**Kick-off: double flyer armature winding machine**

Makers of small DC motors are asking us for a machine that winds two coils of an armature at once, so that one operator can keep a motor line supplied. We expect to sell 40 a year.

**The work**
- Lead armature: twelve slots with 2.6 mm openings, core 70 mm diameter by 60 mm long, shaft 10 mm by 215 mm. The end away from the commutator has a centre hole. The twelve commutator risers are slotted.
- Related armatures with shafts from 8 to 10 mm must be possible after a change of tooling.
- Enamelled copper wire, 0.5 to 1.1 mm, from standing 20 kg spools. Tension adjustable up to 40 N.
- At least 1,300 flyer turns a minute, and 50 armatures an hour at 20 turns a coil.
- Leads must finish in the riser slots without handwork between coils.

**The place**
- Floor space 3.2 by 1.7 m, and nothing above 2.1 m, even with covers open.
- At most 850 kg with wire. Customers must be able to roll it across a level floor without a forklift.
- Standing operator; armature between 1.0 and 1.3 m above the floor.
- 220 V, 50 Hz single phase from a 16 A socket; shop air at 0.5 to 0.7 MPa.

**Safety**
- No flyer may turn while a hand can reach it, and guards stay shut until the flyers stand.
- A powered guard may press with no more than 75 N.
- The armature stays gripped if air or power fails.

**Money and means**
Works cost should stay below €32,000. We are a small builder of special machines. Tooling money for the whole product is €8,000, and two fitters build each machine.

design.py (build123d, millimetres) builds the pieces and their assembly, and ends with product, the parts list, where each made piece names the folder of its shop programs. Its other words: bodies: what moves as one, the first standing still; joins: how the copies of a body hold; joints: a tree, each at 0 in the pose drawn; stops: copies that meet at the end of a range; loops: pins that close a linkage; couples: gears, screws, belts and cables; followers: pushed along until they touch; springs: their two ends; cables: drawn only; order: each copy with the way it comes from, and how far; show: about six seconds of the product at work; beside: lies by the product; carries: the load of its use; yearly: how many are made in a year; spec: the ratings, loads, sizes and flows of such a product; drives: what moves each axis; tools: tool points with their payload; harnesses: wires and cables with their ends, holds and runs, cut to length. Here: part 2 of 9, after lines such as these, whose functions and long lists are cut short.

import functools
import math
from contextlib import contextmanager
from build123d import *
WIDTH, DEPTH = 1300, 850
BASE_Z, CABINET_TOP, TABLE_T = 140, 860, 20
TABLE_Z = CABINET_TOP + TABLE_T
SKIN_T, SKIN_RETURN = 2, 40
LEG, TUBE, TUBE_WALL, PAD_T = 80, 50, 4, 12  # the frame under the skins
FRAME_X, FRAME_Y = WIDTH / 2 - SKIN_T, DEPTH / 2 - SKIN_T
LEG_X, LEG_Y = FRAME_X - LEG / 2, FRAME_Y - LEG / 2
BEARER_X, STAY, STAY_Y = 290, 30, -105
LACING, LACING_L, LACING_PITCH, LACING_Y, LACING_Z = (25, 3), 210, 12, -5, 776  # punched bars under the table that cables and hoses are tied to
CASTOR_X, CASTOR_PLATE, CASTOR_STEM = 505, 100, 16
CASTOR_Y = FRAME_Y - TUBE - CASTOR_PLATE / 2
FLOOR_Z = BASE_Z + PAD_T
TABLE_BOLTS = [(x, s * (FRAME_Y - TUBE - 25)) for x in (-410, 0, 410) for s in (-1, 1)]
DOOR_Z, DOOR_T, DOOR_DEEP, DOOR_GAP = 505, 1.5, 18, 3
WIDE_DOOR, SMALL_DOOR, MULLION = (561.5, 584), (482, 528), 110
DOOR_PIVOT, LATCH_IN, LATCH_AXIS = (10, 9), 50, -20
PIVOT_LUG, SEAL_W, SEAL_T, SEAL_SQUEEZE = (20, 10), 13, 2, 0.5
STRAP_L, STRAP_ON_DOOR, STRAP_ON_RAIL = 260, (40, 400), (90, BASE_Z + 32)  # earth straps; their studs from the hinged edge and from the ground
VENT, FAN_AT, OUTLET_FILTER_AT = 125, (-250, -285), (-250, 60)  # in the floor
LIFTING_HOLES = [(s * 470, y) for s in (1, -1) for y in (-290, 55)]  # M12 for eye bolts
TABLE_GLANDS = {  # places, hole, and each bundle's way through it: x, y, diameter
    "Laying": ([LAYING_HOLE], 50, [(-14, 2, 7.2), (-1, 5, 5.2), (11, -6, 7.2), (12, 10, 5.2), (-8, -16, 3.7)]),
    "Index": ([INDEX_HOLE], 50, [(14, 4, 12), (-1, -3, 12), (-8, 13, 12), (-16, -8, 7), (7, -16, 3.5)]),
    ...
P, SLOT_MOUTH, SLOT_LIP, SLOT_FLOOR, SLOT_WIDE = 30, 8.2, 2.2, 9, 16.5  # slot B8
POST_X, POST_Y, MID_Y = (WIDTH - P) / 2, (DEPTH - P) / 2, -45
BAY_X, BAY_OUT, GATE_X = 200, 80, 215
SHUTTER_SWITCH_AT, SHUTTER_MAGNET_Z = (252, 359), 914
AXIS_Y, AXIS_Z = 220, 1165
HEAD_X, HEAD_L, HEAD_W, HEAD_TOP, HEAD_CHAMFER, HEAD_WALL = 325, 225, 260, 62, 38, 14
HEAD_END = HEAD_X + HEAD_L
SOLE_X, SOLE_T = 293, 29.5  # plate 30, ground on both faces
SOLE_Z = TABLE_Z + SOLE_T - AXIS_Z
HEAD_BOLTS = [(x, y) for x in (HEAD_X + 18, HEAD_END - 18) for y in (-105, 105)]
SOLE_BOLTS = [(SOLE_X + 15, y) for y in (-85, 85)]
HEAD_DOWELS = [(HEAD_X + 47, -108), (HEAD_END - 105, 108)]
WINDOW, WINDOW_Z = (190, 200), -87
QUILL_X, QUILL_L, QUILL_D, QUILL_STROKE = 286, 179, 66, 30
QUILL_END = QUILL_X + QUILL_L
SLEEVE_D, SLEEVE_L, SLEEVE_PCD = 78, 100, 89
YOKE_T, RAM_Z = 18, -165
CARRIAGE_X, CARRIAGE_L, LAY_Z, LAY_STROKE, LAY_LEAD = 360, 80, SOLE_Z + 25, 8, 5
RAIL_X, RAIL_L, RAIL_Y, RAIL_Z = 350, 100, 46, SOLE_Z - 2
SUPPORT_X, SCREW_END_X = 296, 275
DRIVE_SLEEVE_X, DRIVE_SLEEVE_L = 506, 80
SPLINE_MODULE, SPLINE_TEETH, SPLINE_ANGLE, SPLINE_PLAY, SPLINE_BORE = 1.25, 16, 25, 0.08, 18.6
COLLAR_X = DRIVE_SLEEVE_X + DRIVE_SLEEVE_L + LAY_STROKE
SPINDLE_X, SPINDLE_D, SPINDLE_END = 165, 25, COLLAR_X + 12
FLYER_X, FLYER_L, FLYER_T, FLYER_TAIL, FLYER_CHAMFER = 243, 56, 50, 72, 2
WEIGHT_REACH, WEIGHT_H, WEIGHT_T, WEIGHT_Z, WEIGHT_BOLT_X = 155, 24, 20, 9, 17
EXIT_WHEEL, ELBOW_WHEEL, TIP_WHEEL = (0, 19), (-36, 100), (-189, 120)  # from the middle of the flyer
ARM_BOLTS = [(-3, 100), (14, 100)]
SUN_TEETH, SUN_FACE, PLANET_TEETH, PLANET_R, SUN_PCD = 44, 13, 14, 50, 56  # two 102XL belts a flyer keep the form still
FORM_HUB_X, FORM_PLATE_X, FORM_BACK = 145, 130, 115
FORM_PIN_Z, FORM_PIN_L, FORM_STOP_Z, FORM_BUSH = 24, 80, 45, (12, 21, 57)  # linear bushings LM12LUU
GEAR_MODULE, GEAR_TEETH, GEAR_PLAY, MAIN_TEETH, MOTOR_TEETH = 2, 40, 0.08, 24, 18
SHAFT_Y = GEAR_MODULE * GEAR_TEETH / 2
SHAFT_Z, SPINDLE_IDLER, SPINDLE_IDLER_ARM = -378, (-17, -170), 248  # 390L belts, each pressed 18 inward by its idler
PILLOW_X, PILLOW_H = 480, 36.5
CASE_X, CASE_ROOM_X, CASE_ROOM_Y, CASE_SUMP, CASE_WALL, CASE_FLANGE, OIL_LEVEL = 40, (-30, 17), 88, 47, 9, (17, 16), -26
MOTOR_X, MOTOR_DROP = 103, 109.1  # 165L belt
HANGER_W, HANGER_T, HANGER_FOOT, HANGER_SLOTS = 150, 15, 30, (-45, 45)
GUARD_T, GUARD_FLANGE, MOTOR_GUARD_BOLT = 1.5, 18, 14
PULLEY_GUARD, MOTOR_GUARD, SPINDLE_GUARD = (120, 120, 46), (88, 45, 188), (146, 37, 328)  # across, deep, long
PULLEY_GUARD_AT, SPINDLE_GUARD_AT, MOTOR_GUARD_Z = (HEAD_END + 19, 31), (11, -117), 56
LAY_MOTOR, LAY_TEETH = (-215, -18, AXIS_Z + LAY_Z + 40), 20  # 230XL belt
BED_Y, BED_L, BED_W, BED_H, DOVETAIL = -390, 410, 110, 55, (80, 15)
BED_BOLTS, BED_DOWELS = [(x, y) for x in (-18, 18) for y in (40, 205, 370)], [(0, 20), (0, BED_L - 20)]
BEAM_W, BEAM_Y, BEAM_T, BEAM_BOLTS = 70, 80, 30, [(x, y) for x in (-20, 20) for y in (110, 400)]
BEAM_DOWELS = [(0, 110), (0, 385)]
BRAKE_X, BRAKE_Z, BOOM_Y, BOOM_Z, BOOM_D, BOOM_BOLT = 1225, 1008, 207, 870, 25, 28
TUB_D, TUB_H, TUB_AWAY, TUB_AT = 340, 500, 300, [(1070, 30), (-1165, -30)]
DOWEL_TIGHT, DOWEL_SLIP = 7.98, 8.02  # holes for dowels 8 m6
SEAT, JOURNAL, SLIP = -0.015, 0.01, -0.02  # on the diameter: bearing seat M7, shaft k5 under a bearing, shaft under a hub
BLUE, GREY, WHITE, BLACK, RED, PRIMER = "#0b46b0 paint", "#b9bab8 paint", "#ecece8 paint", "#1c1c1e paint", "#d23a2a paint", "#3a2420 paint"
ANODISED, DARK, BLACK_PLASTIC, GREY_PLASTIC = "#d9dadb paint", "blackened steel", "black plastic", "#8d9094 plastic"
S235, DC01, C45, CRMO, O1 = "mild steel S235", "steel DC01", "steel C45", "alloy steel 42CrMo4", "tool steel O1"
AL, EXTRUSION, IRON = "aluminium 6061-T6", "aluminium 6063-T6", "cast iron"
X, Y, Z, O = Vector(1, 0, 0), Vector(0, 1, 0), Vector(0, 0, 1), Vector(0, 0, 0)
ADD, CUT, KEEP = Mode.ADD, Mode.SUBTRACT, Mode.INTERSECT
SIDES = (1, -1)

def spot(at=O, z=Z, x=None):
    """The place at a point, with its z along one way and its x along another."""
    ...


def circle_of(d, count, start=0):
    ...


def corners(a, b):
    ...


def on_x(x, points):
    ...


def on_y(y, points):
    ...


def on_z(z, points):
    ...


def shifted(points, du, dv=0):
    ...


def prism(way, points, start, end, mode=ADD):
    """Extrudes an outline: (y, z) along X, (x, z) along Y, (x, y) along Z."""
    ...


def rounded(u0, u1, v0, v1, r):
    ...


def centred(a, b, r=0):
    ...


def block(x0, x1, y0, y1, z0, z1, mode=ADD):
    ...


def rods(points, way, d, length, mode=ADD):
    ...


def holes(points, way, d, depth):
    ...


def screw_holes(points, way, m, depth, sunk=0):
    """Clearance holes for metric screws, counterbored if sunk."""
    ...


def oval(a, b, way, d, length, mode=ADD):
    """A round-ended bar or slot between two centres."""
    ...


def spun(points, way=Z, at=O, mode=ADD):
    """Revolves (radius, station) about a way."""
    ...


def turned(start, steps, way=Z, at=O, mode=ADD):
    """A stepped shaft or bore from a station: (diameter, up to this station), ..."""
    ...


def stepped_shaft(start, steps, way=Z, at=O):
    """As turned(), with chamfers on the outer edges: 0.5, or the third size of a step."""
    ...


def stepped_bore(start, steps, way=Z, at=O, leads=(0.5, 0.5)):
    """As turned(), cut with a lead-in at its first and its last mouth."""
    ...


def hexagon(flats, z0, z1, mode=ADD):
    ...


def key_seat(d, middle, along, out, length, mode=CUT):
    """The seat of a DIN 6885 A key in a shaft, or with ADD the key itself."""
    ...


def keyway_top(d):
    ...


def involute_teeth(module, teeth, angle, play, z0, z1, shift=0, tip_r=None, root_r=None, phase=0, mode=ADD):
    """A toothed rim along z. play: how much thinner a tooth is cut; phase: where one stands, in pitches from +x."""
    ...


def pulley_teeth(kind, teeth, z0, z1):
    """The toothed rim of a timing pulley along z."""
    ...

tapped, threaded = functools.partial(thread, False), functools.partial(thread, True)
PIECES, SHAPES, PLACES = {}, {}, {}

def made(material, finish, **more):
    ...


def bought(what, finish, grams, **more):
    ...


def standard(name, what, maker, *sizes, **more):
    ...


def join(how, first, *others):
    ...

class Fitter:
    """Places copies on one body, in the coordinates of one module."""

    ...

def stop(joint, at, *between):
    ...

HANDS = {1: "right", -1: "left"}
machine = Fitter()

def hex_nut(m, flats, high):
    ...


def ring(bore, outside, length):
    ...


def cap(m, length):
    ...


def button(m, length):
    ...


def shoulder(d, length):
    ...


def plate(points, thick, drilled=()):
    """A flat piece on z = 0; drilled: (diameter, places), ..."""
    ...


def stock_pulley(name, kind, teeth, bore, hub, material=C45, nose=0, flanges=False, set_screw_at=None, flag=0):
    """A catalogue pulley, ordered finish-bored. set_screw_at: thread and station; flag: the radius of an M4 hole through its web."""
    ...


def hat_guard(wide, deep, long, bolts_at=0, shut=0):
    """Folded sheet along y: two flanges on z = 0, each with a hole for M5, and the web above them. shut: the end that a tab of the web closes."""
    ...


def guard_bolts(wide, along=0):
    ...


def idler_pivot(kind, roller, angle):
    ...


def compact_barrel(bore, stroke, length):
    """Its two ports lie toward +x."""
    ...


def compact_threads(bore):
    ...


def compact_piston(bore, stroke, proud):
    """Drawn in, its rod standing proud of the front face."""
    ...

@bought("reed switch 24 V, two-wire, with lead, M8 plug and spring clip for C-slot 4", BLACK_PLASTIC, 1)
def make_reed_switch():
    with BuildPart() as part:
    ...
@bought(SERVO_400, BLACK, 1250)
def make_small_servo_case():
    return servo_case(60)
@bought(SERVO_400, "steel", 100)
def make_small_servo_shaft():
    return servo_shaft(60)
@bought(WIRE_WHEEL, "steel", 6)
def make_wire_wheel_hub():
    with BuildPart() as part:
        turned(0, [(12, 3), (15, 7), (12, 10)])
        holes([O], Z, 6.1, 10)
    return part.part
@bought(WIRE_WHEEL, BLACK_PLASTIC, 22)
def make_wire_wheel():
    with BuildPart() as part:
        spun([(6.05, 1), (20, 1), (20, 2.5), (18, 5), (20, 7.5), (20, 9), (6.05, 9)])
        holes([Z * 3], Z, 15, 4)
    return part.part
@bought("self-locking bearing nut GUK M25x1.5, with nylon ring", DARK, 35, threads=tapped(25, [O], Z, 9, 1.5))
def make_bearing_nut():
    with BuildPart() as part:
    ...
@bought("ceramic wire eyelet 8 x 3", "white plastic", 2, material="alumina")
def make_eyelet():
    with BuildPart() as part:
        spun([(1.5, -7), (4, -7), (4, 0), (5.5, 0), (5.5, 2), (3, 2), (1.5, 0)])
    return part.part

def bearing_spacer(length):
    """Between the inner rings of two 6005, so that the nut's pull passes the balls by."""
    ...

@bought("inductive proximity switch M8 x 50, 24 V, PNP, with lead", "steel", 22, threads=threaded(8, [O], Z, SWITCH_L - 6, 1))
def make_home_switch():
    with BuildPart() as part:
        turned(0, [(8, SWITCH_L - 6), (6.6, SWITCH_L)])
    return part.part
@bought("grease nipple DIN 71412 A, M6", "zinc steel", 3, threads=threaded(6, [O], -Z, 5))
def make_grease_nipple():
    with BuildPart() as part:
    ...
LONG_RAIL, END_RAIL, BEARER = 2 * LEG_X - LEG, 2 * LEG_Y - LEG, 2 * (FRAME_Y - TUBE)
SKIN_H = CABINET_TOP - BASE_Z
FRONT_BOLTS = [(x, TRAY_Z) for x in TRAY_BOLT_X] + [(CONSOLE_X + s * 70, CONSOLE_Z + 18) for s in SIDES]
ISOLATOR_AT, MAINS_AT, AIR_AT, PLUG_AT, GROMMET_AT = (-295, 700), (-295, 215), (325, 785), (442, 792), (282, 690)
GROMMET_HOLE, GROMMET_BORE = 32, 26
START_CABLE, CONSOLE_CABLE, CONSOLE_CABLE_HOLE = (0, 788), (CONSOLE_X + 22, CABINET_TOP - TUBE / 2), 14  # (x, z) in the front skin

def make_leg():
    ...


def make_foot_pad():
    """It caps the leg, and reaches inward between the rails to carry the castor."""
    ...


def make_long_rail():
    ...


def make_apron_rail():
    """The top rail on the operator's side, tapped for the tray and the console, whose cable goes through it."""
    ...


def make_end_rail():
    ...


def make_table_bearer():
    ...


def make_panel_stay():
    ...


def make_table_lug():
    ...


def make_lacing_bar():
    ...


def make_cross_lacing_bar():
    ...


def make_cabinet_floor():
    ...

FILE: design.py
def vent_grille(high):
    """Its flange under z = 0; four sprung claws catch over the cut-out's edge."""
    prism(Z, centred(150, 150, 5), -6, 0)
    prism(Z, centred(VENT - 1, VENT - 1, 4), 0, high)
    holes([O], Z, 116, high)
    with GridLocations(10, 0, 11, 1):
        Box(6, 108, 12, mode=CUT)
    claw = [(-1.2, 18), (-1.2, 0.5), (0, 0.5), (0, SKIN_T), (1.1, SKIN_T), (0, 8), (0, 18)]
    for x, y in corners(VENT - 1, 90):
        s = math.copysign(1, x)
        block(x - s * 5, x, y - 8, y + 8, 0, 18, CUT)
        prism(Y, [(x + s * u, v) for u, v in claw], y - 6, y + 6)


@bought("filter fan 24 V 5 W, 55 m3/h, snaps into a 125 cut-out", GREY_PLASTIC, 420, material="ABS")
def make_filter_fan():
    with BuildPart() as part:
        vent_grille(60)
        rods([Z * 25], Z, 50, 35)
        block(-60, 60, -4, 4, 56, 60)
    return part.part


@bought("outlet filter, snaps into a 125 cut-out", GREY_PLASTIC, 150, material="ABS")
def make_outlet_filter():
    with BuildPart() as part:
        vent_grille(20)
    return part.part


def opening(middle, door, count=1):
    """Cuts a skin for its doors."""
    half = (count * door[0] + (count + 1) * DOOR_GAP) / 2
    block(middle - half, middle + half, -1, SKIN_T + 1, DOOR_Z - BASE_Z - door[1] / 2 - DOOR_GAP, DOOR_Z - BASE_Z + door[1] / 2 + DOOR_GAP, CUT)


def long_skin():
    """Its face on y = 0, its ends folded round the legs."""
    a, b, r = WIDTH / 2, FRAME_X, 2 * TUBE_WALL
    prism(Z, [(-a, SKIN_RETURN), (-a, 0, r + SKIN_T), (a, 0, r + SKIN_T), (a, SKIN_RETURN), (b, SKIN_RETURN), (b, SKIN_T, r), (-b, SKIN_T, r), (-b, SKIN_RETURN)], 0, SKIN_H)


def end_skin(drilled):
    with BuildPart() as part:
        block(SKIN_RETURN - DEPTH / 2, DEPTH / 2 - SKIN_RETURN, 0, SKIN_T, 0, SKIN_H)
        opening(0, SMALL_DOOR)
        for d, places in drilled:
            holes(on_y(0, shifted(places, 0, -BASE_Z)), Y, d, SKIN_T)
    return part.part


@made(DC01, BLUE)
def make_rear_skin():
    with BuildPart() as part:
        long_skin()
        opening(0, WIDE_DOOR, 2)
    return part.part


@made(DC01, BLUE)
def make_front_skin():
    with BuildPart() as part:
        long_skin()
        for s in SIDES:
            opening(s * (MULLION / 2 + DOOR_GAP + SMALL_DOOR[0] / 2), SMALL_DOOR)
        holes([(-x, 0, z - BASE_Z) for x, z in FRONT_BOLTS], Y, 8, SKIN_T)
        for (x, z), d in ((PLUG_AT, 16), (START_CABLE, GROMMET_HOLE), (CONSOLE_CABLE, CONSOLE_CABLE_HOLE + 4)):
            holes([(-x, 0, z - BASE_Z)], Y, d, SKIN_T)
    return part.part


@made(DC01, BLUE)
def make_right_skin():
    return end_skin([(20.5, [MAINS_AT]), (14.5, [AIR_AT]), (GROMMET_HOLE, [GROMMET_AT])])


@made(DC01, BLUE)
def make_left_skin():
    return end_skin([(22.5, [(-ISOLATOR_AT[0], ISOLATOR_AT[1])]), (GROMMET_HOLE, [(-GROMMET_AT[0], GROMMET_AT[1])])])  # 22 hole


def folded_tray(wide, high, deep, t):
    """A sheet on y = 0 with four flanges folded toward +y, relieved at the corners."""
    def channel(size):
        a, b = size / 2, size / 2 - t
        return [(-a, deep), (-a, 0, 2 * t), (a, 0, 2 * t), (a, deep), (b, deep), (b, t, t), (-b, t, t), (-b, deep)]
    prism(Z, channel(wide), 2 * t - high / 2, high / 2 - 2 * t)
    prism(X, [(p[1], p[0], *p[2:]) for p in channel(high)], 2 * t - wide / 2, wide / 2 - 2 * t)


def cabinet_door(size, latch):
    """Hinged at its -x edge."""
    with BuildPart() as part:
        folded_tray(*size, DOOR_DEEP, DOOR_T)
        holes([(DOOR_PIVOT[0] - size[0] / 2, DOOR_PIVOT[1], -size[1] / 2)], Z, 8.2, size[1])
        if latch:
            x = size[0] / 2 - LATCH_IN
            prism(Y, rounded(x - 11, x + 11, -31, 31, 3), 0, DOOR_T, CUT)
            screw_holes([(x, 0, s * 37) for s in SIDES], Y, 4, DOOR_T)
    return part.part


@made(DC01, BLUE)
def make_small_door():
    return cabinet_door(SMALL_DOOR, True)


@made(DC01, BLUE)
def make_wide_latch_door():
    return cabinet_door(WIDE_DOOR, True)


@made(DC01, BLUE)
def make_wide_plain_door():
    return cabinet_door(WIDE_DOOR, False)


@made(S235, BLUE)
def make_pivot_lug():
    return plate(centred(PIVOT_LUG[0], 2 * (DOOR_PIVOT[1] - SKIN_T)), PIVOT_LUG[1], [(6, [(0, 0)])])


@made(S235, BLUE)
def make_door_stop():  # an angle on its toe behind the skin
    deep = DOOR_DEEP - SKIN_T
    return plate([(0, 0), (3, 0), (3, deep + 3), (-22, deep + 3), (-22, deep), (0, deep)], 80)


def door_seal(wide, high, hinged, beside):
    """Stuck behind the skin round a doorway, its edge wipes the doors' flanges. hinged: the sides where it is notched for pivot lugs; beside: its width along the sides."""
    with BuildPart() as part:
        prism(Y, centred(wide + 2 * beside, high + 2 * SEAL_W), 0, SEAL_T)
        prism(Y, centred(wide - 2 * SEAL_SQUEEZE, high - 2 * SEAL_SQUEEZE), 0, SEAL_T, CUT)
        for s in hinged:
            for t in SIDES:
                block(s * wide / 2, s * (wide / 2 - PIVOT_LUG[0]), 0, SEAL_T, t * (high / 2 - 1), t * (high / 2 + PIVOT_LUG[1] + 0.2), CUT)
    return part.part


@bought("self-adhesive EPDM dust lip 13.5 x 2, 2.1 m", "black rubber", 65, material="rubber")
def make_small_door_seal():
    return door_seal(*SMALL_DOOR, [-1], SEAL_W)


@bought("self-adhesive EPDM dust lip 13.5 x 2, 3.5 m", "black rubber", 90, material="rubber")
def make_wide_door_seal():
    wide = 2 * WIDE_DOOR[0] + DOOR_GAP
    return door_seal(wide, WIDE_DOOR[1], SIDES, (LONG_RAIL - wide) / 2)


SHOOT_BOLT, BOLT_IN, BOLT_Y, BOLT_THROW = "weld-on shoot bolt 10 with a detent at both ends", (22, 30), DOOR_DEEP + 8.1, 25


@bought(SHOOT_BOLT, BLUE, 90, material=S235)
def make_shoot_bolt_case():
    with BuildPart() as part:
        prism(Z, [(-9, DOOR_T), (9, DOOR_T), (9, BOLT_Y + 8, 4), (-9, BOLT_Y + 8, 4)], -70, 0)
        block(-7, 7, DOOR_T, BOLT_Y - 8, -70, 0, CUT)
        holes([Y * BOLT_Y], -Z, 10.1, 70)
        oval((0, BOLT_Y, -22), (0, BOLT_Y, -22 - BOLT_THROW), Y, 6, 10, CUT)
    return part.part


@bought(SHOOT_BOLT, "zinc steel", 70, material=S235)
def make_shoot_bolt():
    with BuildPart() as part:
        stepped_shaft(-65, [(10, 38, 2)], Z, Y * BOLT_Y)
        turned(BOLT_Y, [(6, BOLT_Y + 14), (12, BOLT_Y + 24)], Y, Z * -22)
    return part.part


LATCH, CAM_Y = "flush quarter-turn cabinet latch with lock and detent, 92 x 28", DOOR_DEEP + 3.1


@bought(LATCH, "chrome", 110, threads=tapped(4, [(0, 0, s * 37) for s in SIDES], -Y, 5.5))
def make_latch_case():
    with BuildPart() as part:
        oval(Z * -32, Z * 32, -Y, 28, 7)
        fillet(part.faces().sort_by(Axis.Y)[0].edges(), 2)
        prism(Y, centred(21, 61, 3), 0, 16)
        prism(Y, rounded(-8, 8, -6, 30, 3), -7, -6, CUT)
        holes([(0, -7, LATCH_AXIS)], Y, 12.1, 23)
        holes([(0, 0, s * 37) for s in SIDES], -Y, 4, 5.5)
    return part.part


@bought(LATCH, "steel", 25, threads=tapped(5, [(0, CAM_Y + 2.5, LATCH_AXIS)], -Y, 12))
def make_latch_barrel():
    with BuildPart() as part:
        turned(-9, [(16, -7), (12, 16.1), (16, CAM_Y)], Y, Z * LATCH_AXIS)
        block(-4, 4, CAM_Y, CAM_Y + 2.5, LATCH_AXIS - 4, LATCH_AXIS + 4)
        block(-1, 1, -9, -6, LATCH_AXIS - 4, LATCH_AXIS + 4, CUT)
        holes([(0, CAM_Y + 2.5, LATCH_AXIS)], -Y, 5, 12)
    return part.part


@bought("cam for a quarter-turn latch, 8 square, 60 long", "zinc steel", 25)
def make_latch_cam():
    """Its ramped edges ride up the door stop and draw the door in."""
    with BuildPart() as part:
        oval(O, X * (LATCH_IN + 1), Y, 18, 3)
        for s in SIDES:
            prism(X, [(0, s * 3), (2, s * 9), (0, s * 9)], LATCH_IN / 2, LATCH_IN + 10, CUT)
        block(-4, 4, 0, 3, -4, 4, CUT)
    return part.part


@bought("levelling foot M20 x 150, 100 across", "chrome", 900, threads=threaded(20, [(0, 0, 45)], Z, 140, 2.5))
def make_levelling_foot():
    with BuildPart() as part:
        spun([(0, 0), (52, 0), (52, 10, 3), (40, 19, 10), (15, 26), (15, 32), (10, 32), (10, 185), (0, 185)])
        hexagon(24, 32, 44)
    return part.part


CASTOR = "swivel castor 75, 250 kg, stem M16 x 25"


@bought(CASTOR, "zinc steel", 620, threads=threaded(CASTOR_STEM, [O], Z, 25, 2))
def make_castor_fork():
    with BuildPart() as part:
        prism(X, [(-28, -16), (30, -16), (44, -96, 10), (16, -96, 10)], -22, 22)
        block(-18, 18, -40, 60, -100, -20, CUT)
        turned(-16, [(54, -6), (CASTOR_STEM, 25)])
        hexagon(36, -6, 0)
        rods([(-25, 30, -82)], X, 10, 50)
    return part.part


@bought(CASTOR, BLACK_PLASTIC, 230)
def make_castor_wheel():
    with BuildPart() as part:
        spun([(5, -18), (11, -18), (11, -16), (37.5, -16, 5), (37.5, 16, 5), (11, 16), (11, 18), (5, 18)], X, (0, 30, -82))
    return part.part


def both_heads(points):
    """Places given for the right head, with those of the left one, on the table."""
    return [(s * x, AXIS_Y + s * y) for s in SIDES for x, y in points]


SILL_HOLES = (70, 320)
SILL_BOLTS = [(s * (x + P / 2 + along), y) for s in SIDES for x, y in ((BAY_X, -POST_Y), (GATE_X, POST_Y)) for along in SILL_HOLES]
PILLOW_BOLTS = [(PILLOW_X, SHAFT_Y + s * 52.5) for s in SIDES]
GEAR_CASE_BOLTS = corners(2 * CASE_X + CASE_FLANGE[0], 170)
HANGER_BOLTS = [(MOTOR_X - HANGER_T - HANGER_FOOT / 2, AXIS_Y - SHAFT_Y + s * 28) for s in SIDES]
SHUTTER_SWITCHES = [(s * SHUTTER_SWITCH_AT[0], SHUTTER_SWITCH_AT[1]) for s in SIDES]
UNDER_GUARD_BOLTS = both_heads(shifted([p[::-1] for p in guard_bolts(PULLEY_GUARD[0])], *PULLEY_GUARD_AT))
TABLE_OUTLINE = centred(WIDTH, DEPTH, 4)
BELT_SLOTS = [rounded(s * (HEAD_END + 4), s * (HEAD_END + 35), AXIS_Y - s * 20, AXIS_Y + s * 82, 8) for s in SIDES]
LAY_BRACKET_BOLTS = [(LAY_MOTOR[0] + x, LAY_MOTOR[1]) for x in (22, 70)]


@made(S235, "#2b2c2c paint", threads=tapped(12, on_z(0, SHUTTER_SWITCHES), Z, TABLE_T, 1))
def make_table():
    with BuildPart() as part:
        prism(Z, TABLE_OUTLINE, 0, TABLE_T)
        screw_holes(on_z(TABLE_T, TABLE_BOLTS), -Z, 12, TABLE_T, 13)
        screw_holes(on_z(0, both_heads(HEAD_BOLTS)), Z, 10, TABLE_T)
        screw_holes(on_z(TABLE_T, HANGER_BOLTS), -Z, 8, TABLE_T, 9)
        holes(on_z(0, LIFTING_HOLES + SHUTTER_SWITCHES), Z, 12, TABLE_T)
        holes(on_z(0, both_heads(SOLE_BOLTS + PILLOW_BOLTS)), Z, 10, TABLE_T)
        holes(on_z(0, shifted(BED_BOLTS, 0, BED_Y) + BEAM_BOLTS + LAY_BRACKET_BOLTS + shifted(GEAR_CASE_BOLTS, 0, AXIS_Y)), Z, 8, TABLE_T)
        holes(on_z(0, both_heads(HEAD_DOWELS) + shifted(BED_DOWELS, 0, BED_Y) + BEAM_DOWELS), Z, DOWEL_TIGHT, TABLE_T)
        holes(on_z(0, SILL_BOLTS), Z, 6, TABLE_T)
        holes(on_z(0, UNDER_GUARD_BOLTS), Z, 5, 14)
        for places, d, _ in TABLE_GLANDS.values():
            for at in places:
                stepped_bore(0, [(d, TABLE_T)], Z, Vector(at), (1.5, 1.5))
        for s, slot in zip(SIDES, BELT_SLOTS):
            prism(Z, slot, 0, TABLE_T, CUT)
            holes([(s * WIDTH / 2, BOOM_Y + t * BOOM_BOLT, TABLE_T / 2) for t in SIDES], X * -s, 8, 22)
    return part.part


def weld_cabinet():
    m, low, high = machine, BASE_Z + TUBE / 2, CABINET_TOP - TUBE / 2
    legs, pads, long_rails, end_rails = {}, {}, {}, {}
    for s, t in ((1, 1), (-1, 1), (-1, -1), (1, -1)):
        legs[s, t] = m.put(make_leg, (s * LEG_X, t * LEG_Y, BASE_Z + PAD_T), X * s if legs else None)
        pads[s, t] = m.put(make_foot_pad, spot((s * LEG_X, t * LEG_Y, BASE_Z + PAD_T * (s != t)), Z * s * t, X * s), -Z)
        for z in (low, high):
            if s == t:
                long_rails[t, z] = m.put(make_apron_rail if (t, z) == (1, high) else make_long_rail, spot((-LONG_RAIL / 2, t * (FRAME_Y - TUBE / 2), z), X, Z), Y * t)
            else:
                end_rails[s, z] = m.put(make_end_rail, spot((s * (FRAME_X - TUBE / 2), -END_RAIL / 2, z), Y), X * s)
    for (s, t), leg in legs.items():
        join("weld", leg, *[rails[side, z] for rails, side in ((long_rails, t), (end_rails, s)) for z in (low, high)])
        join("weld", pads[s, t], leg, long_rails[t, low], end_rails[s, low])
    floor = m.put(make_cabinet_floor, (0, 0, FLOOR_Z), Z, SKIN_H)
    join("weld", floor, *[rails[s, low] for rails in (long_rails, end_rails) for s in SIDES])
    for name, wall, _, size, middle, hand in CABINET_DOORS:
        rail = (long_rails if wall in ("rear", "front") else end_rails)[1 if wall in ("front", "right") else -1, low]
        STUDS[name] = weld_stud(WALLS[wall], rail, (middle + hand * (STRAP_ON_RAIL[0] - size[0] / 2), SKIN_T + TUBE, STRAP_ON_RAIL[1]), Y, [Y * 10, Z * SKIN_H])
    bars = []
    for s in SIDES:
        bearer = m.put(make_table_bearer, spot((s * BEARER_X, -BEARER / 2, high), Y), Z)
        join("weld", bearer, long_rails[1, high], long_rails[-1, high])
        stay = m.put(make_panel_stay, (s * BEARER_X, STAY_Y, FLOOR_Z + SKIN_T), [X * s * 60, Z * SKIN_H])
        bars.append(m.put(make_lacing_bar, (s * BEARER_X, STAY_Y + STAY / 2, LACING_Z - LACING[1]), [X * s * 60, Z * 120]))
        join("weld", stay, floor, bearer, bars[-1])
    join("weld", m.put(make_cross_lacing_bar, spot((0, LACING_Y, LACING_Z), -Z, -X), [Z * -100, Y * DEPTH]), *bars)
    STUDS["cabinet"] = weld_stud(panel, "Panel stay-1", CABINET_STUD_AT, -Y, [Y * -60, X * 80, Z * SKIN_H])
    for x, y in TABLE_BOLTS:
        join("weld", m.put(make_table_lug, (x, y, CABINET_TOP - PAD_T), Z), long_rails[math.copysign(1, y), high])
    for wall, piece, rails, side in (("rear", make_rear_skin, long_rails, -1), ("front", make_front_skin, long_rails, 1), ("right", make_right_skin, end_rails, 1), ("left", make_left_skin, end_rails, -1)):
        join("weld", WALLS[wall].put(piece, (0, 0, BASE_Z), -Y), rails[side, low], rails[side, high])
    for _, wall, _, size, middle, hand in CABINET_DOORS:
        w, skin = WALLS[wall], f"{wall.capitalize()} skin-1"
        for s in SIDES:
            join("weld", w.put(make_pivot_lug, spot((middle - hand * (size[0] / 2 - DOOR_PIVOT[0]), DOOR_PIVOT[1], DOOR_Z + s * (size[1] / 2 + 0.2)), Z * s), Z * -s, 20), skin)
        if size is SMALL_DOOR:
            join("weld", w.put(make_door_stop, spot((middle + hand * (size[0] / 2 + SEAL_W), SKIN_T, DOOR_Z + LATCH_AXIS - hand * 40), Z * hand, X * hand), X * -hand, 30), skin)
    join("weld", WALLS["rear"].put(make_door_stop, spot((-40, SKIN_T, DOOR_Z - WIDE_DOOR[1] / 2 - SEAL_W), X, -Z), Z, 30), "Rear skin-1")
    join("weld", WALLS["rear"].put(make_door_stop, spot((-40, 2 * DOOR_DEEP - SKIN_T + 3, CABINET_TOP - TUBE - 3), X, Z), [Z * -30, Y * -60]), long_rails[-1, high])


# Each wall as seen from outside: x to the right, y inward.
WALLS = {name: Fitter(Rot(Z=turn) * Pos(0, -out / 2, 0)) for name, turn, out in (("rear", 0, DEPTH), ("right", 90, WIDTH), ("front", 180, DEPTH), ("left", 270, WIDTH))}
WIDE_MIDDLE, FRONT_MIDDLE = (WIDE_DOOR[0] + DOOR_GAP) / 2, MULLION / 2 + DOOR_GAP + SMALL_DOOR[0] / 2
CABINET_DOORS = [  # name, wall, piece, size, its middle, and the side of its free edge
    ("rear left door", "rear", make_wide_plain_door, WIDE_DOOR, -WIDE_MIDDLE, 1),
    ("rear right door", "rear", make_wide_latch_door, WIDE_DOOR, WIDE_MIDDLE, -1),
    ("front right door", "front", make_small_door, SMALL_DOOR, -FRONT_MIDDLE, 1),
    ("front left door", "front", make_small_door, SMALL_DOOR, FRONT_MIDDLE, -1),
    ("right end door", "right", make_small_door, SMALL_DOOR, 0, 1),
    ("left end door", "left", make_small_door, SMALL_DOOR, 0, -1),
]


def fit_feet_and_table():
    m = machine
    for x, y in corners(2 * LEG_X, 2 * LEG_Y):
        with m.aside(f"foot {len(PLACES['Levelling foot']) + 1}", -Z):
            m.put(make_levelling_foot, (x, y, 0))
            m.put(standard("Nut M20", "ISO4032 M20", hex_nut, 20, 30, 18), (x, y, BASE_Z - 18), Z, 70)
    for x, y in corners(2 * CASTOR_X, 2 * CASTOR_Y):
        m.unit(make_castor_fork, make_castor_wheel, spot((x, y, BASE_Z), Z, -X), -Z)
    m.put(make_table, (0, 0, CABINET_TOP), Z)
    m.screws(cap(12, 20), on_z(TABLE_Z - 13, TABLE_BOLTS), -Z)


def hang_cabinet_doors():
    for name, wall, piece, size, middle, hand in CABINET_DOORS:
        w = WALLS[wall].within(Pos(middle, 0, DOOR_Z))
        door, pivot = w.on(name), Vector(-hand * (size[0] / 2 - DOOR_PIVOT[0]), DOOR_PIVOT[1], 0)
        latch_x, latched = hand * (size[0] / 2 - LATCH_IN), piece is not make_wide_plain_door
        latch, vent = door.within(Pos(X * latch_x)), (w.frame.inverse() * Pos(*(FAN_AT if wall == "rear" else OUTLET_FILTER_AT))).position
        if size is SMALL_DOOR:
            join("glue", w.put(make_small_door_seal, spot(Y * SKIN_T, Z * hand, X * hand), in_place="wound"), f"{wall.capitalize()} skin-1")
        with w.aside(name, -Y):
            leaf = door.put(piece, spot(O, Z * hand, X * hand))
            stud = weld_stud(door, leaf, (hand * (STRAP_ON_DOOR[0] - size[0] / 2), DOOR_T, STRAP_ON_DOOR[1] - DOOR_Z), Y)
            if latched:
                parts = latch.unit(make_latch_case, make_latch_barrel, O, -Y, 40, name + " latch")
                latch.screws(cap(4, 6), [(0, DOOR_T, s * 37) for s in SIDES], -Y)
        for s in SIDES:
            w.screws(shoulder(8, 4), [pivot + Z * s * (size[1] / 2 + 0.2 - 4)], Z * s, Y * 55, X * (vent.X - pivot.X), Y * (vent.Y - 65))
        if latched:
            cam, to_vent = latch.on(name + " latch"), [X * (vent.X - latch_x), Y * (vent.Y - 65)]
            cam.put(make_latch_cam, spot((0, CAM_Y, LATCH_AXIS), Z * hand, X * hand), [Y * 42, X * -hand * 25, *to_vent])
            cam.screws(button(5, 10), [(0, CAM_Y + 3, LATCH_AXIS)], -Y, Y * 30, *to_vent)
            latch.joint(name + " latch", "hinge", name + " latch", Z * LATCH_AXIS, Y * -hand, (0, 90), holds_by=parts)
            after = {name + " latch": 90, **({f"{wall} tub": TUB_AWAY} if wall in HANDS.values() else {})}
        else:
            seat = Vector(size[0] / 2 - BOLT_IN[0], 0, size[1] / 2 - BOLT_IN[1])
            parts = door.unit(make_shoot_bolt_case, make_shoot_bolt, seat, [Y * 25, Z * -80, X * 150, Y * -100], body="shoot bolt")
            join("weld", parts[0], leaf)
            join("glue", WALLS[wall].put(make_wide_door_seal, (0, SKIN_T, DOOR_Z), in_place="wound"), "Rear skin-1")
            door.joint("shoot bolt", "slide", "shoot bolt", seat + Vector(0, BOLT_Y, -10), -Z, (0, BOLT_THROW), holds_by=parts)
            for end in (0, BOLT_THROW):
                stop("shoot bolt", end, *parts)
            after = {"rear right door latch": 90, "rear right door": 100, "shoot bolt": BOLT_THROW}
        w.joint(name, "hinge", name, pivot, Z * -hand, (0, 110), after=after, holds_by="hand")
        strap_door(name, stud)
    for piece, at in ((make_filter_fan, FAN_AT), (make_outlet_filter, OUTLET_FILTER_AT)):
        join("snap", machine.put(piece, (*at, FLOOR_Z), -Z, 80), "Cabinet floor-1")


# ======================================================================================================================
# ======================================================================================================================
HEADS = {s: Fitter(Pos(0, AXIS_Y, AXIS_Z) * Rot(Z=90 - 90 * s)) for s in SIDES}  # x points outward along the flyer axis
WINDOW_X = HEAD_L / 2 + 3
WINDOW_BOLTS = corners(WINDOW[0] - 14, WINDOW[1] - 14)
SUPPORT_BOLTS, RAIL_BOLTS, BLOCK_BOLTS = shifted(corners(13, 46), 12.5), (20, 80), corners(26, 26)  # BK 12, rail 15, square block 15
BLOCK_X, BLOCK_H, RAM_X = CARRIAGE_X + 34, 28, CARRIAGE_X + CARRIAGE_L - 12
SPLINE_X, SPLINE_END = QUILL_END + 25, COLLAR_X - 4
SLEEVE_BOSS, GREASE_X = SLEEVE_D + 24, 55
SPINDLE_IDLER_PIVOT = idler_pivot("L", SPINDLE_IDLER, SPINDLE_IDLER_ARM)
SWITCH_POST, POST_BOLTS = (CARRIAGE_X + CARRIAGE_L + 24, -RAIL_Y), [(6, -11), (6, 11)]


def head_housing(s):
    """The casting as machined: seats for the quill sleeve and two bearings 6007, and a grease passage that the window gives onto."""
    head_casting(s)
    holes(on_z(SOLE_Z, shifted(HEAD_BOLTS, -HEAD_X)), Z, 10, 28)
    holes(on_z(SOLE_Z, shifted(HEAD_DOWELS, -HEAD_X)), Z, DOWEL_SLIP, 25)
    turned(0, HEAD_BORES, X, mode=CUT)
    holes(on_x(0, circle_of(SLEEVE_PCD, 4, 45)), X, 5, 16)
    holes(on_y(-s * HEAD_W / 2, shifted(WINDOW_BOLTS, WINDOW_X, WINDOW_Z)), Y * s, 4, 11.5)
    holes(on_x(HEAD_L, SPINDLE_IDLER_PIVOT), -X, 8, HEAD_WALL)
    holes(on_x(HEAD_L, shifted(guard_bolts(SPINDLE_GUARD[0]), *SPINDLE_GUARD_AT)), -X, 5, HEAD_WALL)
    turned(SLEEVE_D / 2 - 1, [(6, SLEEVE_BOSS / 2 - 1), (12, SLEEVE_BOSS / 2)], grease_way(s), X * GREASE_X, CUT)


HEAD_BORES = [(SLEEVE_D, SLEEVE_L + 1), (62 + SEAT, HEAD_L - 26), (56, HEAD_L - 14), (62 + SEAT, HEAD_L)]


def grease_way(s):
    return Vector(0, -s, -1).normalized()


def head_casting(s, stock=0):
    """Open below, with a window toward -y (s = 1) or +y; the inner face on x = 0, the flyer axis along x. stock: on the foot and both ends."""
    a, w, step, foot = HEAD_W / 2, HEAD_WALL, WINDOW_Z - WINDOW[1] / 2 - 8, SOLE_Z - stock
    half = [(a - 10, foot), (a - 10, step - 10, 6), (a, step, 4), (a, HEAD_TOP - HEAD_CHAMFER, 10), (a - HEAD_CHAMFER, HEAD_TOP, 10)]
    room = [(a - w - 8, foot), (a - w - 8, step - 4, 4), (a - w, step + 4, 6), (a - w, HEAD_TOP - HEAD_CHAMFER - 6, 8), (a - HEAD_CHAMFER - 6, HEAD_TOP - w, 8)]
    for side, start, mode in ((half, -stock, ADD), (room, w, CUT)):
        points = [(side[2][0], foot)] + side[3:] + [(-p[0], *p[1:]) for p in reversed(side)]
        prism(X, [(s * p[0], *p[1:]) for p in points], start, HEAD_L - start, mode)
    for d, wall, end in ((SLEEVE_BOSS, w, SLEEVE_L), (88, HEAD_L - w, HEAD_L - 40)):
        inside = wall - math.copysign(2, end - wall)
        spun([(0, inside), (d / 2 + 6, inside), (d / 2 + 6, wall), (d / 2, wall, 5), (d / 2, end, 3), (0, end)], X)
    for x, y in shifted(HEAD_BOLTS + HEAD_DOWELS, -HEAD_X):
        r = 14 if abs(x - HEAD_L / 2) > 90 else 11
        spun([(0, foot), (r, foot), (r, SOLE_Z + 40, 5), (0, SOLE_Z + 40)], Z, Vector(x, y, 0))
    prism(X, [(-16, foot), (16, foot), (16, LAY_Z + 16, 12), (-16, LAY_Z + 16, 12)], -stock, w, CUT)
    prism(Y, [(u + WINDOW_X, v + WINDOW_Z, 12) for u, v, _ in centred(WINDOW[0] - 26, WINDOW[1] - 26)], *sorted((-s * a, s * (w - a + 9))), CUT)


@made(IRON, GREY, inside=PRIMER)
def make_right_head_housing():
    with BuildPart() as part:
        head_housing(1)
    return part.part


@made(IRON, GREY, inside=PRIMER)
def make_left_head_housing():
    with BuildPart() as part:
        head_housing(-1)
    return part.part


@made(DC01, GREY)
def make_spindle_belt_guard():
    with BuildPart() as part:
        hat_guard(*SPINDLE_GUARD, shut=1)
        holes([(-SPINDLE_GUARD_AT[0], -SPINDLE_GUARD_AT[1], SPINDLE_GUARD[1])], -Z, 44, GUARD_T)
    return part.part


@made("acrylic", "clear")
def make_head_window():
    with BuildPart() as part:
        add(plate(centred(*WINDOW, 4), 4, [(4.5, WINDOW_BOLTS)]))
        oval((0, -WINDOW[1] / 2, 0), (0, 22 - WINDOW[1] / 2, 0), Z, 26, 4, CUT)  # the hoses' way out
    return part.part


@made(S235, GREY)
def make_head_sole():
    """Each rail lies in a shallow seat, the one toward +y against its outer flank: rail bed 15, BK 12 base."""
    with BuildPart() as part:
        add(plate(rounded(0, HEAD_END - SOLE_X, -HEAD_W / 2 - 5, HEAD_W / 2 + 5, 4), SOLE_T,
                  [(11, shifted(HEAD_BOLTS + SOLE_BOLTS, -SOLE_X)), (DOWEL_SLIP, shifted(HEAD_DOWELS, -SOLE_X)), (6, shifted(SUPPORT_BOLTS, SUPPORT_X - SOLE_X))]))
        seat = SOLE_T + RAIL_Z - SOLE_Z
        for s in SIDES:
            prism(Z, rounded(RAIL_X - SOLE_X - 8, RAIL_X + RAIL_L - SOLE_X + 8, s * (RAIL_Y - 10), s * (RAIL_Y + 8) - 0.5, 6.5), seat, SOLE_T, CUT)
            holes([(RAIL_X + x - SOLE_X, s * RAIL_Y, seat) for x in RAIL_BOLTS], -Z, 4, 15)
        holes(on_z(SOLE_T, shifted(POST_BOLTS, SWITCH_POST[0] - SOLE_X, SWITCH_POST[1])), -Z, 4, 15)
    return part.part


@made(AL, "aluminium")
def make_switch_post():
    with BuildPart() as part:
        prism(X, [(-16, 0), (16, 0), (16, 45, 2), (-16, 45, 2)], 0, 12)
        holes([Z * (RAIL_Z - SOLE_Z + BLOCK_H + 10)], X, 8, 12)
        screw_holes(on_z(45, POST_BOLTS), -Z, 4, 45, 28)
    return part.part


LINEAR_GUIDE = "linear guide 15 with a square block, rail 100 long"


@bought(LINEAR_GUIDE, "steel", 145)
def make_guide_rail():
    half = [(7.5, 0), (7.5, 5), (5, 7.5), (5, 9.5), (7.5, 12), (7.5, 15)]
    with BuildPart() as part:
        prism(X, half + [(-u, v) for u, v in reversed(half)], 0, RAIL_L)
        screw_holes([(x, 0, 15) for x in RAIL_BOLTS], -Z, 4, 15, 5.3)
    return part.part


@bought(LINEAR_GUIDE, "steel", 180, threads=tapped(4, on_z(BLOCK_H, BLOCK_BOLTS), -Z, 6))
def make_guide_block():
    half = [(7.6, 0), (7.6, 5.05), (5.1, 7.55), (5.1, 9.45), (7.6, 11.95), (7.6, 15.1)]
    with BuildPart() as part:
        block(-20, 20, -17, 17, 4.3, BLOCK_H)
        block(-30, 30, -16.5, 16.5, 4.3, BLOCK_H - 4)
        prism(X, half + [(-u, v) for u, v in reversed(half)], -30, 30, CUT)
        holes(on_z(BLOCK_H, BLOCK_BOLTS), -Z, 4, 6)
    return part.part


NUT_BOLTS = circle_of(38, 4, 45) + circle_of(38, 2)  # ball nut 16
CARRIAGE_BOLTS = [(BLOCK_X - CARRIAGE_X + x, s * RAIL_Y + y) for s in SIDES for x, y in BLOCK_BOLTS]
DECK = RAIL_Z + BLOCK_H - LAY_Z


@made(AL, "aluminium")
def make_laying_carriage():
    """About the ball screw's axis: nut housing 16, on two square blocks 15"""
    with BuildPart() as part:
        block(0, CARRIAGE_L, -RAIL_Y - 19, RAIL_Y + 19, DECK, DECK + 20)
        block(0, CARRIAGE_L, -26, 26, -21, DECK)
        block(CARRIAGE_L - 12, CARRIAGE_L, -27, 27, DECK, RAM_Z - LAY_Z + 27)
        holes([O], X, 28.02, CARRIAGE_L)
        holes(on_x(CARRIAGE_L, NUT_BOLTS), -X, 5, 16)
        screw_holes(on_z(DECK + 20, CARRIAGE_BOLTS), -Z, 4, 20)
        holes([(CARRIAGE_L, 0, RAM_Z - LAY_Z)], -X, 16, 12)
        screw_holes(on_x(CARRIAGE_L, shifted(corners(38, 38), 0, RAM_Z - LAY_Z)), -X, 6, 12)
    return part.part


def ball_screw():
    """Screw end 12, from the coupling's end."""
    with BuildPart() as part:
        turned(0, [(10, 15), (12, 51), (16, 195)])
    return part.part


def ball_nut():
    with BuildPart() as part:
        turned(-32, [(28, 0), (48, 10)])
        block(-30, 30, -20, 20, -40, 20, KEEP)
        holes([Z * -32], Z, 16.1, 42)
        screw_holes(on_z(0, NUT_BOLTS), Z, 5, 10)
    return part.part


for hand in HANDS.values():
    standard(f"{hand.capitalize()} ball screw", f"ball screw 16 x 5, {hand} hand, 195 long", ball_screw, finish="steel", grams=260)
    standard(f"{hand.capitalize()} ball nut", f"ball screw 16 x 5, {hand} hand, 195 long", ball_nut, finish="steel", grams=170)
SUPPORT = "fixed support unit BK12, angular-contact pair with lock nut"


@bought(SUPPORT, DARK, 330)
def make_screw_support():
    with BuildPart() as part:
        prism(X, [(-30, -25), (30, -25), (30, 7.5), (17, 7.5), (17, 18), (-17, 18), (-17, 7.5), (-30, 7.5)], 0, 25)
        holes([O], X, 18.1, 25)
        screw_holes(on_z(-25, SUPPORT_BOLTS), Z, 6, 33)
    return part.part


@bought(SUPPORT, "steel", 60)
def make_screw_support_race():
    with BuildPart() as part:
        turned(-5, [(22, -0.05), (18, 25.05), (22, 30)], X)
        holes([X * -5], X, 12, 35)
    return part.part


COUPLING_L, COUPLING_GAP = 40, 10  # the belt's width passes between the two shaft ends


@bought("clamp coupling 30 x 40, bore 10 right through", DARK, 65)
def make_coupling():
    with BuildPart() as part:
        turned(0, [(30, 12), (25, COUPLING_L - 12), (30, COUPLING_L)])
        holes([O], Z, 10, COUPLING_L)
    return part.part


QUILL_CYLINDER = "compact air cylinder 40 x 30, magnetic piston, with speed controls"


@bought(QUILL_CYLINDER, "aluminium", 330, threads=compact_threads(40))
def make_quill_cylinder():
    return compact_barrel(40, QUILL_STROKE, 68)


@bought(QUILL_CYLINDER, "chrome", 85, threads=tapped(8, [Z * (QUILL_END - YOKE_T - RAM_X)], -Z, 14))
def make_quill_piston():
    return compact_piston(40, QUILL_STROKE, QUILL_END - YOKE_T - RAM_X)


@made(IRON, DARK)
def make_quill_sleeve():
    """A wiper sits in its mouth; grease comes through the wall into a groove round the quill."""
    with BuildPart() as part:
        stepped_shaft(-8, [(SLEEVE_BOSS, 0), (SLEEVE_D + SLIP, SLEEVE_L, 1.5)])
        stepped_bore(-8, [(WIPER_D, -3), (QUILL_D, GREASE_X - 3), (QUILL_D + 2, GREASE_X + 3), (QUILL_D, SLEEVE_L)])
        screw_holes(on_z(-8, circle_of(SLEEVE_PCD, 4)), Z, 5, 8, 5)
        holes([Z * GREASE_X], X, 4, SLEEVE_D / 2)
    return part.part


WIPER_D = QUILL_D + 8


@bought("rod wiper 66 x 74 x 5, metal cased", "black rubber", 9, material="rubber NBR")
def make_quill_wiper():
    with BuildPart() as part:
        spun([(QUILL_D / 2, 0), (WIPER_D / 2 + 0.03, 0), (WIPER_D / 2 + 0.03, 5), (QUILL_D / 2 + 1.5, 5), (QUILL_D / 2, 1)])
    return part.part

@made(C45, "steel")
def make_quill():
    with BuildPart() as part:
        stepped_shaft(0, QUILL_OUTSIDE)
        stepped_bore(0, QUILL_INSIDE)
        holes(on_z(0, circle_of(SUN_PCD, 3)), Z, 4, 12)
    return part.part


QUILL_OUTSIDE = [(QUILL_D - 0.04, QUILL_L - YOKE_T, 1.5), (60, QUILL_L)]
QUILL_INSIDE = [(47 + SEAT, 12), (41, QUILL_L - 12), (47 + SEAT, QUILL_L)]  # housing seats 6005


@made(C45, "steel")
def make_quill_spacer():
    return bearing_spacer(QUILL_L - 24)


YOKE_EAR, YOKE_SLIT = 56, 2


@made(C45, DARK)
def make_quill_yoke():
    """Clamped on the quill's tail; the cylinder's rod pulls at its foot"""
    with BuildPart() as part:
        prism(X, [(-14, RAM_Z - 13, 8), (14, RAM_Z - 13, 8), (22, -44, 12), (38, -18, 7), (YOKE_EAR, -18, 2), (YOKE_EAR, 18, 2), (38, 18, 7), (24, 40, 10), (-24, 40, 10), (-40, 18, 10), (-40, -18, 10),
                  (-22, -44, 12)], 0, YOKE_T)
        holes([O], X, 60, YOKE_T)
        block(0, YOKE_T, 0, YOKE_EAR, -YOKE_SLIT / 2, YOKE_SLIT / 2, CUT)
        screw_holes([(YOKE_T / 2, 47, -18)], Z, 6, 18)
        holes([(YOKE_T / 2, 47, 0)], Z, 6, 18)
        screw_holes([(0, 0, RAM_Z)], X, 8, YOKE_T)
    return part.part


SPINDLE_STEPS = [(d, x - SPINDLE_X, *lead) for d, x, *lead in (
    (17 + JOURNAL, SPINDLE_X + 3.9), (16.2, SPINDLE_X + 5), (17 + JOURNAL, SPINDLE_X + 25), (22, FLYER_X - FLYER_L / 2), (SPINDLE_D + SLIP, FLYER_X + FLYER_L / 2), (31, QUILL_X),
    (SPINDLE_D + JOURNAL, QUILL_END - 1), (SPINDLE_D, QUILL_END + 11, 1.25), (16.5, SPLINE_END), (13.7, COLLAR_X - 1), (16, SPINDLE_END, 1.15))]
SPINDLE_THREADS = threaded(25, [Z * (QUILL_END - 1 - SPINDLE_X)], Z, 12, 1.5) + threaded(16, [Z * (COLLAR_X - 1 - SPINDLE_X)], Z, 13, 1.5)


def relief(d, start, end):
    """A shaft is turned 0.5 smaller between two bearing seats."""
    spun([(d / 2 + 0.25, start - 1), (d / 2 - 0.25, start + 1), (d / 2 - 0.25, end - 1), (d / 2 + 0.25, end + 1)], mode=CUT)


@made(CRMO, "steel", threads=SPINDLE_THREADS)
def make_flyer_spindle():
    """From the nose: form bearings, flyer seat with the wire's window, collar, shaft seats 6005, KM 5 thread, splines, thread for the stop collar."""
    middle, end = FLYER_X - SPINDLE_X, SPINDLE_END - SPINDLE_X
    with BuildPart() as part:
        stepped_shaft(0, SPINDLE_STEPS)
        relief(SPINDLE_D, QUILL_X + 14 - SPINDLE_X, QUILL_END - 14 - SPINDLE_X)
        involute_teeth(SPLINE_MODULE, SPLINE_TEETH, SPLINE_ANGLE, SPLINE_PLAY, SPLINE_X - SPINDLE_X, SPLINE_END - SPINDLE_X)
        spun([(0, middle - 2.4), (4, middle), (4, end), (0, end)], mode=CUT)
        oval((-3, 0, middle - 19), (-3, 0, middle + 19), X, 10, 20, CUT)
        key_seat(SPINDLE_D, Z * middle, Z, -X, 25)
    return part.part


@made(CRMO, "steel")
def make_drive_sleeve():
    """Collar, shaft seats 6007, keyed seat of the pulley, groove for its retaining ring"""
    with BuildPart() as part:
        stepped_shaft(0, DRIVE_SLEEVE_STEPS)
        spline_bore(0, DRIVE_SLEEVE_L)
        key_seat(35, Z * 60, Z, X, 25)
    return part.part


DRIVE_SLEEVE_STEPS = [(42, 4), (35 + JOURNAL, HEAD_END - DRIVE_SLEEVE_X), (35 + SLIP, 75, 0), (33, 76.6), (35 + SLIP, DRIVE_SLEEVE_L, 0)]


def spline_bore(z0, z1, mode=CUT):
    pitch_r = SPLINE_MODULE * SPLINE_TEETH / 2
    involute_teeth(SPLINE_MODULE, SPLINE_TEETH, SPLINE_ANGLE, -SPLINE_PLAY, z0, z1, tip_r=pitch_r + 1.2 * SPLINE_MODULE, root_r=SPLINE_BORE / 2, mode=mode)


@bought("retaining ring DIN 471 35 x 1.5", DARK, 4, material="spring steel", flexible=True)
def make_sleeve_ring():
    with BuildPart() as part:
        add(ring(33, 40.8, 1.5))
        block(0, 22, -2, 2, 0, 1.5, CUT)
    return part.part


SPINDLE_PULLEY = stock_pulley("Spindle pulley", "L", MAIN_TEETH, 35, (57, 9), nose=43, flanges=True)


@made(C45, DARK, threads=tapped(16, [O], Z, 12, 1.5))
def make_stop_collar():
    with BuildPart() as part:
        stepped_shaft(0, [(36, 12, 1)])
        holes([O], Z, 16, 12)
        holes([Z * 6], X, 5, 18)
    return part.part


@made(AL, BLACK)
def make_fixed_pulley():
    """On the quill's nose."""
    with BuildPart() as part:
        pulley_teeth("XL", SUN_TEETH, 0, SUN_FACE)
        holes([O], Z, 40, SUN_FACE)
        screw_holes(on_z(0, circle_of(SUN_PCD, 3)), Z, 4, SUN_FACE, 5)
    return part.part


@made(AL, RED)
def make_flyer():
    """About the middle of its seat; the arm's side is +y, the wire runs in the plane z = 0. The planet shaft has two housing seats 688."""
    a, t = FLYER_L / 2, FLYER_T / 2
    with BuildPart() as part:
        prism(Z, [(-a, -FLYER_TAIL, 3), (a, -FLYER_TAIL, 3), (a, 116, 6), (-54, 120, 6), (-54, 84, 6), (-a, 52, 10)], -t, t)
        chamfer(part.faces().filter_by(Axis.Z).edges(), FLYER_CHAMFER)
        holes([X * -a], X, SPINDLE_D, FLYER_L)
        block(-a, a, -keyway_top(SPINDLE_D), 0, -4, 4, CUT)
        oval((*EXIT_WHEEL, -5), (0, EXIT_WHEEL[1] + 16, -5), Z, 43, FLYER_T, CUT)
        oval((-17, EXIT_WHEEL[1] + 8, -5), (-17, ELBOW_WHEEL[1], -5), Z, 12, FLYER_T, CUT)
        holes([(*ELBOW_WHEEL, -5)], Z, 43, FLYER_T)
        block(-60, a, ELBOW_WHEEL[1] - 11.1, ELBOW_WHEEL[1] + 11.1, -13, t, CUT)
        holes(on_z(-t, ARM_BOLTS + [EXIT_WHEEL]), Z, 6, t)
        turned(-a, [(16 + SEAT, 5 - a), (13, a - 5), (16 + SEAT, a)], X, Y * -PLANET_R, CUT)
        holes([(-14, 0, -t)], Z, 8, t - 10)
        holes([(s * WEIGHT_BOLT_X, -FLYER_TAIL, WEIGHT_Z) for s in SIDES], Y, 6, 18)
    return part.part


@made(C45, "chrome")
def make_flyer_arm():
    (ex, ey), (tx, ty) = ELBOW_WHEEL, TIP_WHEEL
    shape = [(24, ey - 11, 3), (24, ey + 11, 3), (ex - 24, ey + 11, 40), (tx - 10, ty + 11, 8), (tx - 10, ty - 8, 8), (ex - 24, ey - 11, 40)]
    return plate([(u - ex, v - ey, r) for u, v, r in shape], 8, [(6.6, shifted(ARM_BOLTS, -ex, -ey)), (6, [(0, 0), (tx - ex, ty - ey)])])


WEIGHT_GRIP = 14


@made(S235, RED)
def make_counterweight():
    """It reaches forward past the form plate, opposite the arm, and so cancels both the arm's pull and its rocking couple"""
    heel, neck = FLYER_L / 2 - 3, WEIGHT_GRIP + 6
    with BuildPart() as part:
        prism(Z, [(heel, 0), (-80, 0, 8), (-95, -5, 8), (-WEIGHT_REACH, -5, 6), (-WEIGHT_REACH, -5 - WEIGHT_H, 10), (-95, -5 - WEIGHT_H, 20), (-45, -neck, 20), (heel, -neck, 3)],
              WEIGHT_Z - WEIGHT_T / 2, WEIGHT_Z + WEIGHT_T / 2)
        screw_holes([(s * WEIGHT_BOLT_X, -neck, WEIGHT_Z) for s in SIDES], Y, 6, neck, neck - WEIGHT_GRIP)
    return part.part


PLANET_STEPS = [(8 + SLIP, -FLYER_L / 2), (8 + JOURNAL / 2, FLYER_L / 2), (8 + SLIP, FLYER_L / 2 + 15)]


@made(C45, "steel")
def make_planet_shaft():
    with BuildPart() as part:
        stepped_shaft(-PLANET_STEPS[-1][1], PLANET_STEPS)
    return part.part


PLANET_PULLEY = stock_pulley("Planet pulley", "XL", PLANET_TEETH, 8, (10.5, 2), flanges=True, set_screw_at=(4, 8.5))
FORM_HUB_L, FORM_BOLTS = FLYER_X - FLYER_L / 2 - 2 - FORM_HUB_X, circle_of(48, 2)


@made(AL, BLACK)
def make_form_hub():
    """It rides on the spindle's nose; the belt on its teeth keeps it from turning."""
    with BuildPart() as part:
        stepped_shaft(0, [(60, FORM_HUB_L)])
        pulley_teeth("XL", SUN_TEETH, FORM_HUB_L - SUN_FACE, FORM_HUB_L)
        stepped_bore(0, [(35 + SEAT, SPINDLE_X + 25 - FORM_HUB_X), (30, FORM_HUB_L)])  # housing seat 6003
        holes(on_z(0, FORM_BOLTS), Z, 6, 18)
    return part.part


@bought("retaining ring DIN 471 17 x 1", DARK, 1, material="spring steel", flexible=True)
def make_retaining_ring():
    with BuildPart() as part:
        add(ring(16.2, 21, 1))
        block(0, 12, -1, 1, 0, 1, CUT)
    return part.part


@made(AL, BLACK)
def make_form_plate():
    thick = FORM_HUB_X - FORM_PLATE_X
    with BuildPart() as part:
        stepped_shaft(0, [(130, thick, 1.5), (34.95, SPINDLE_X + 5 - FORM_PLATE_X)])
        turned(thick, [(29, 50)], mode=CUT)
        holes([O], Z, 21, 3)
        holes([Y * s * FORM_PIN_Z for s in SIDES], Z, FORM_BUSH[0] - 0.03, thick)
        holes([Y * FORM_STOP_Z], Z, 13, thick)
        screw_holes(on_z(0, FORM_BOLTS), Z, 6, thick, 7)
    return part.part


@made("hardened shaft steel", "chrome")
def make_form_pin():
    return ring(0, FORM_BUSH[0], FORM_PIN_L)


@bought("linear ball bushing LM12LUU, 12 x 21 x 57, sealed", "steel", 80)
def make_form_bushing():
    return ring(FORM_BUSH[0] + 0.03, *FORM_BUSH[1:])
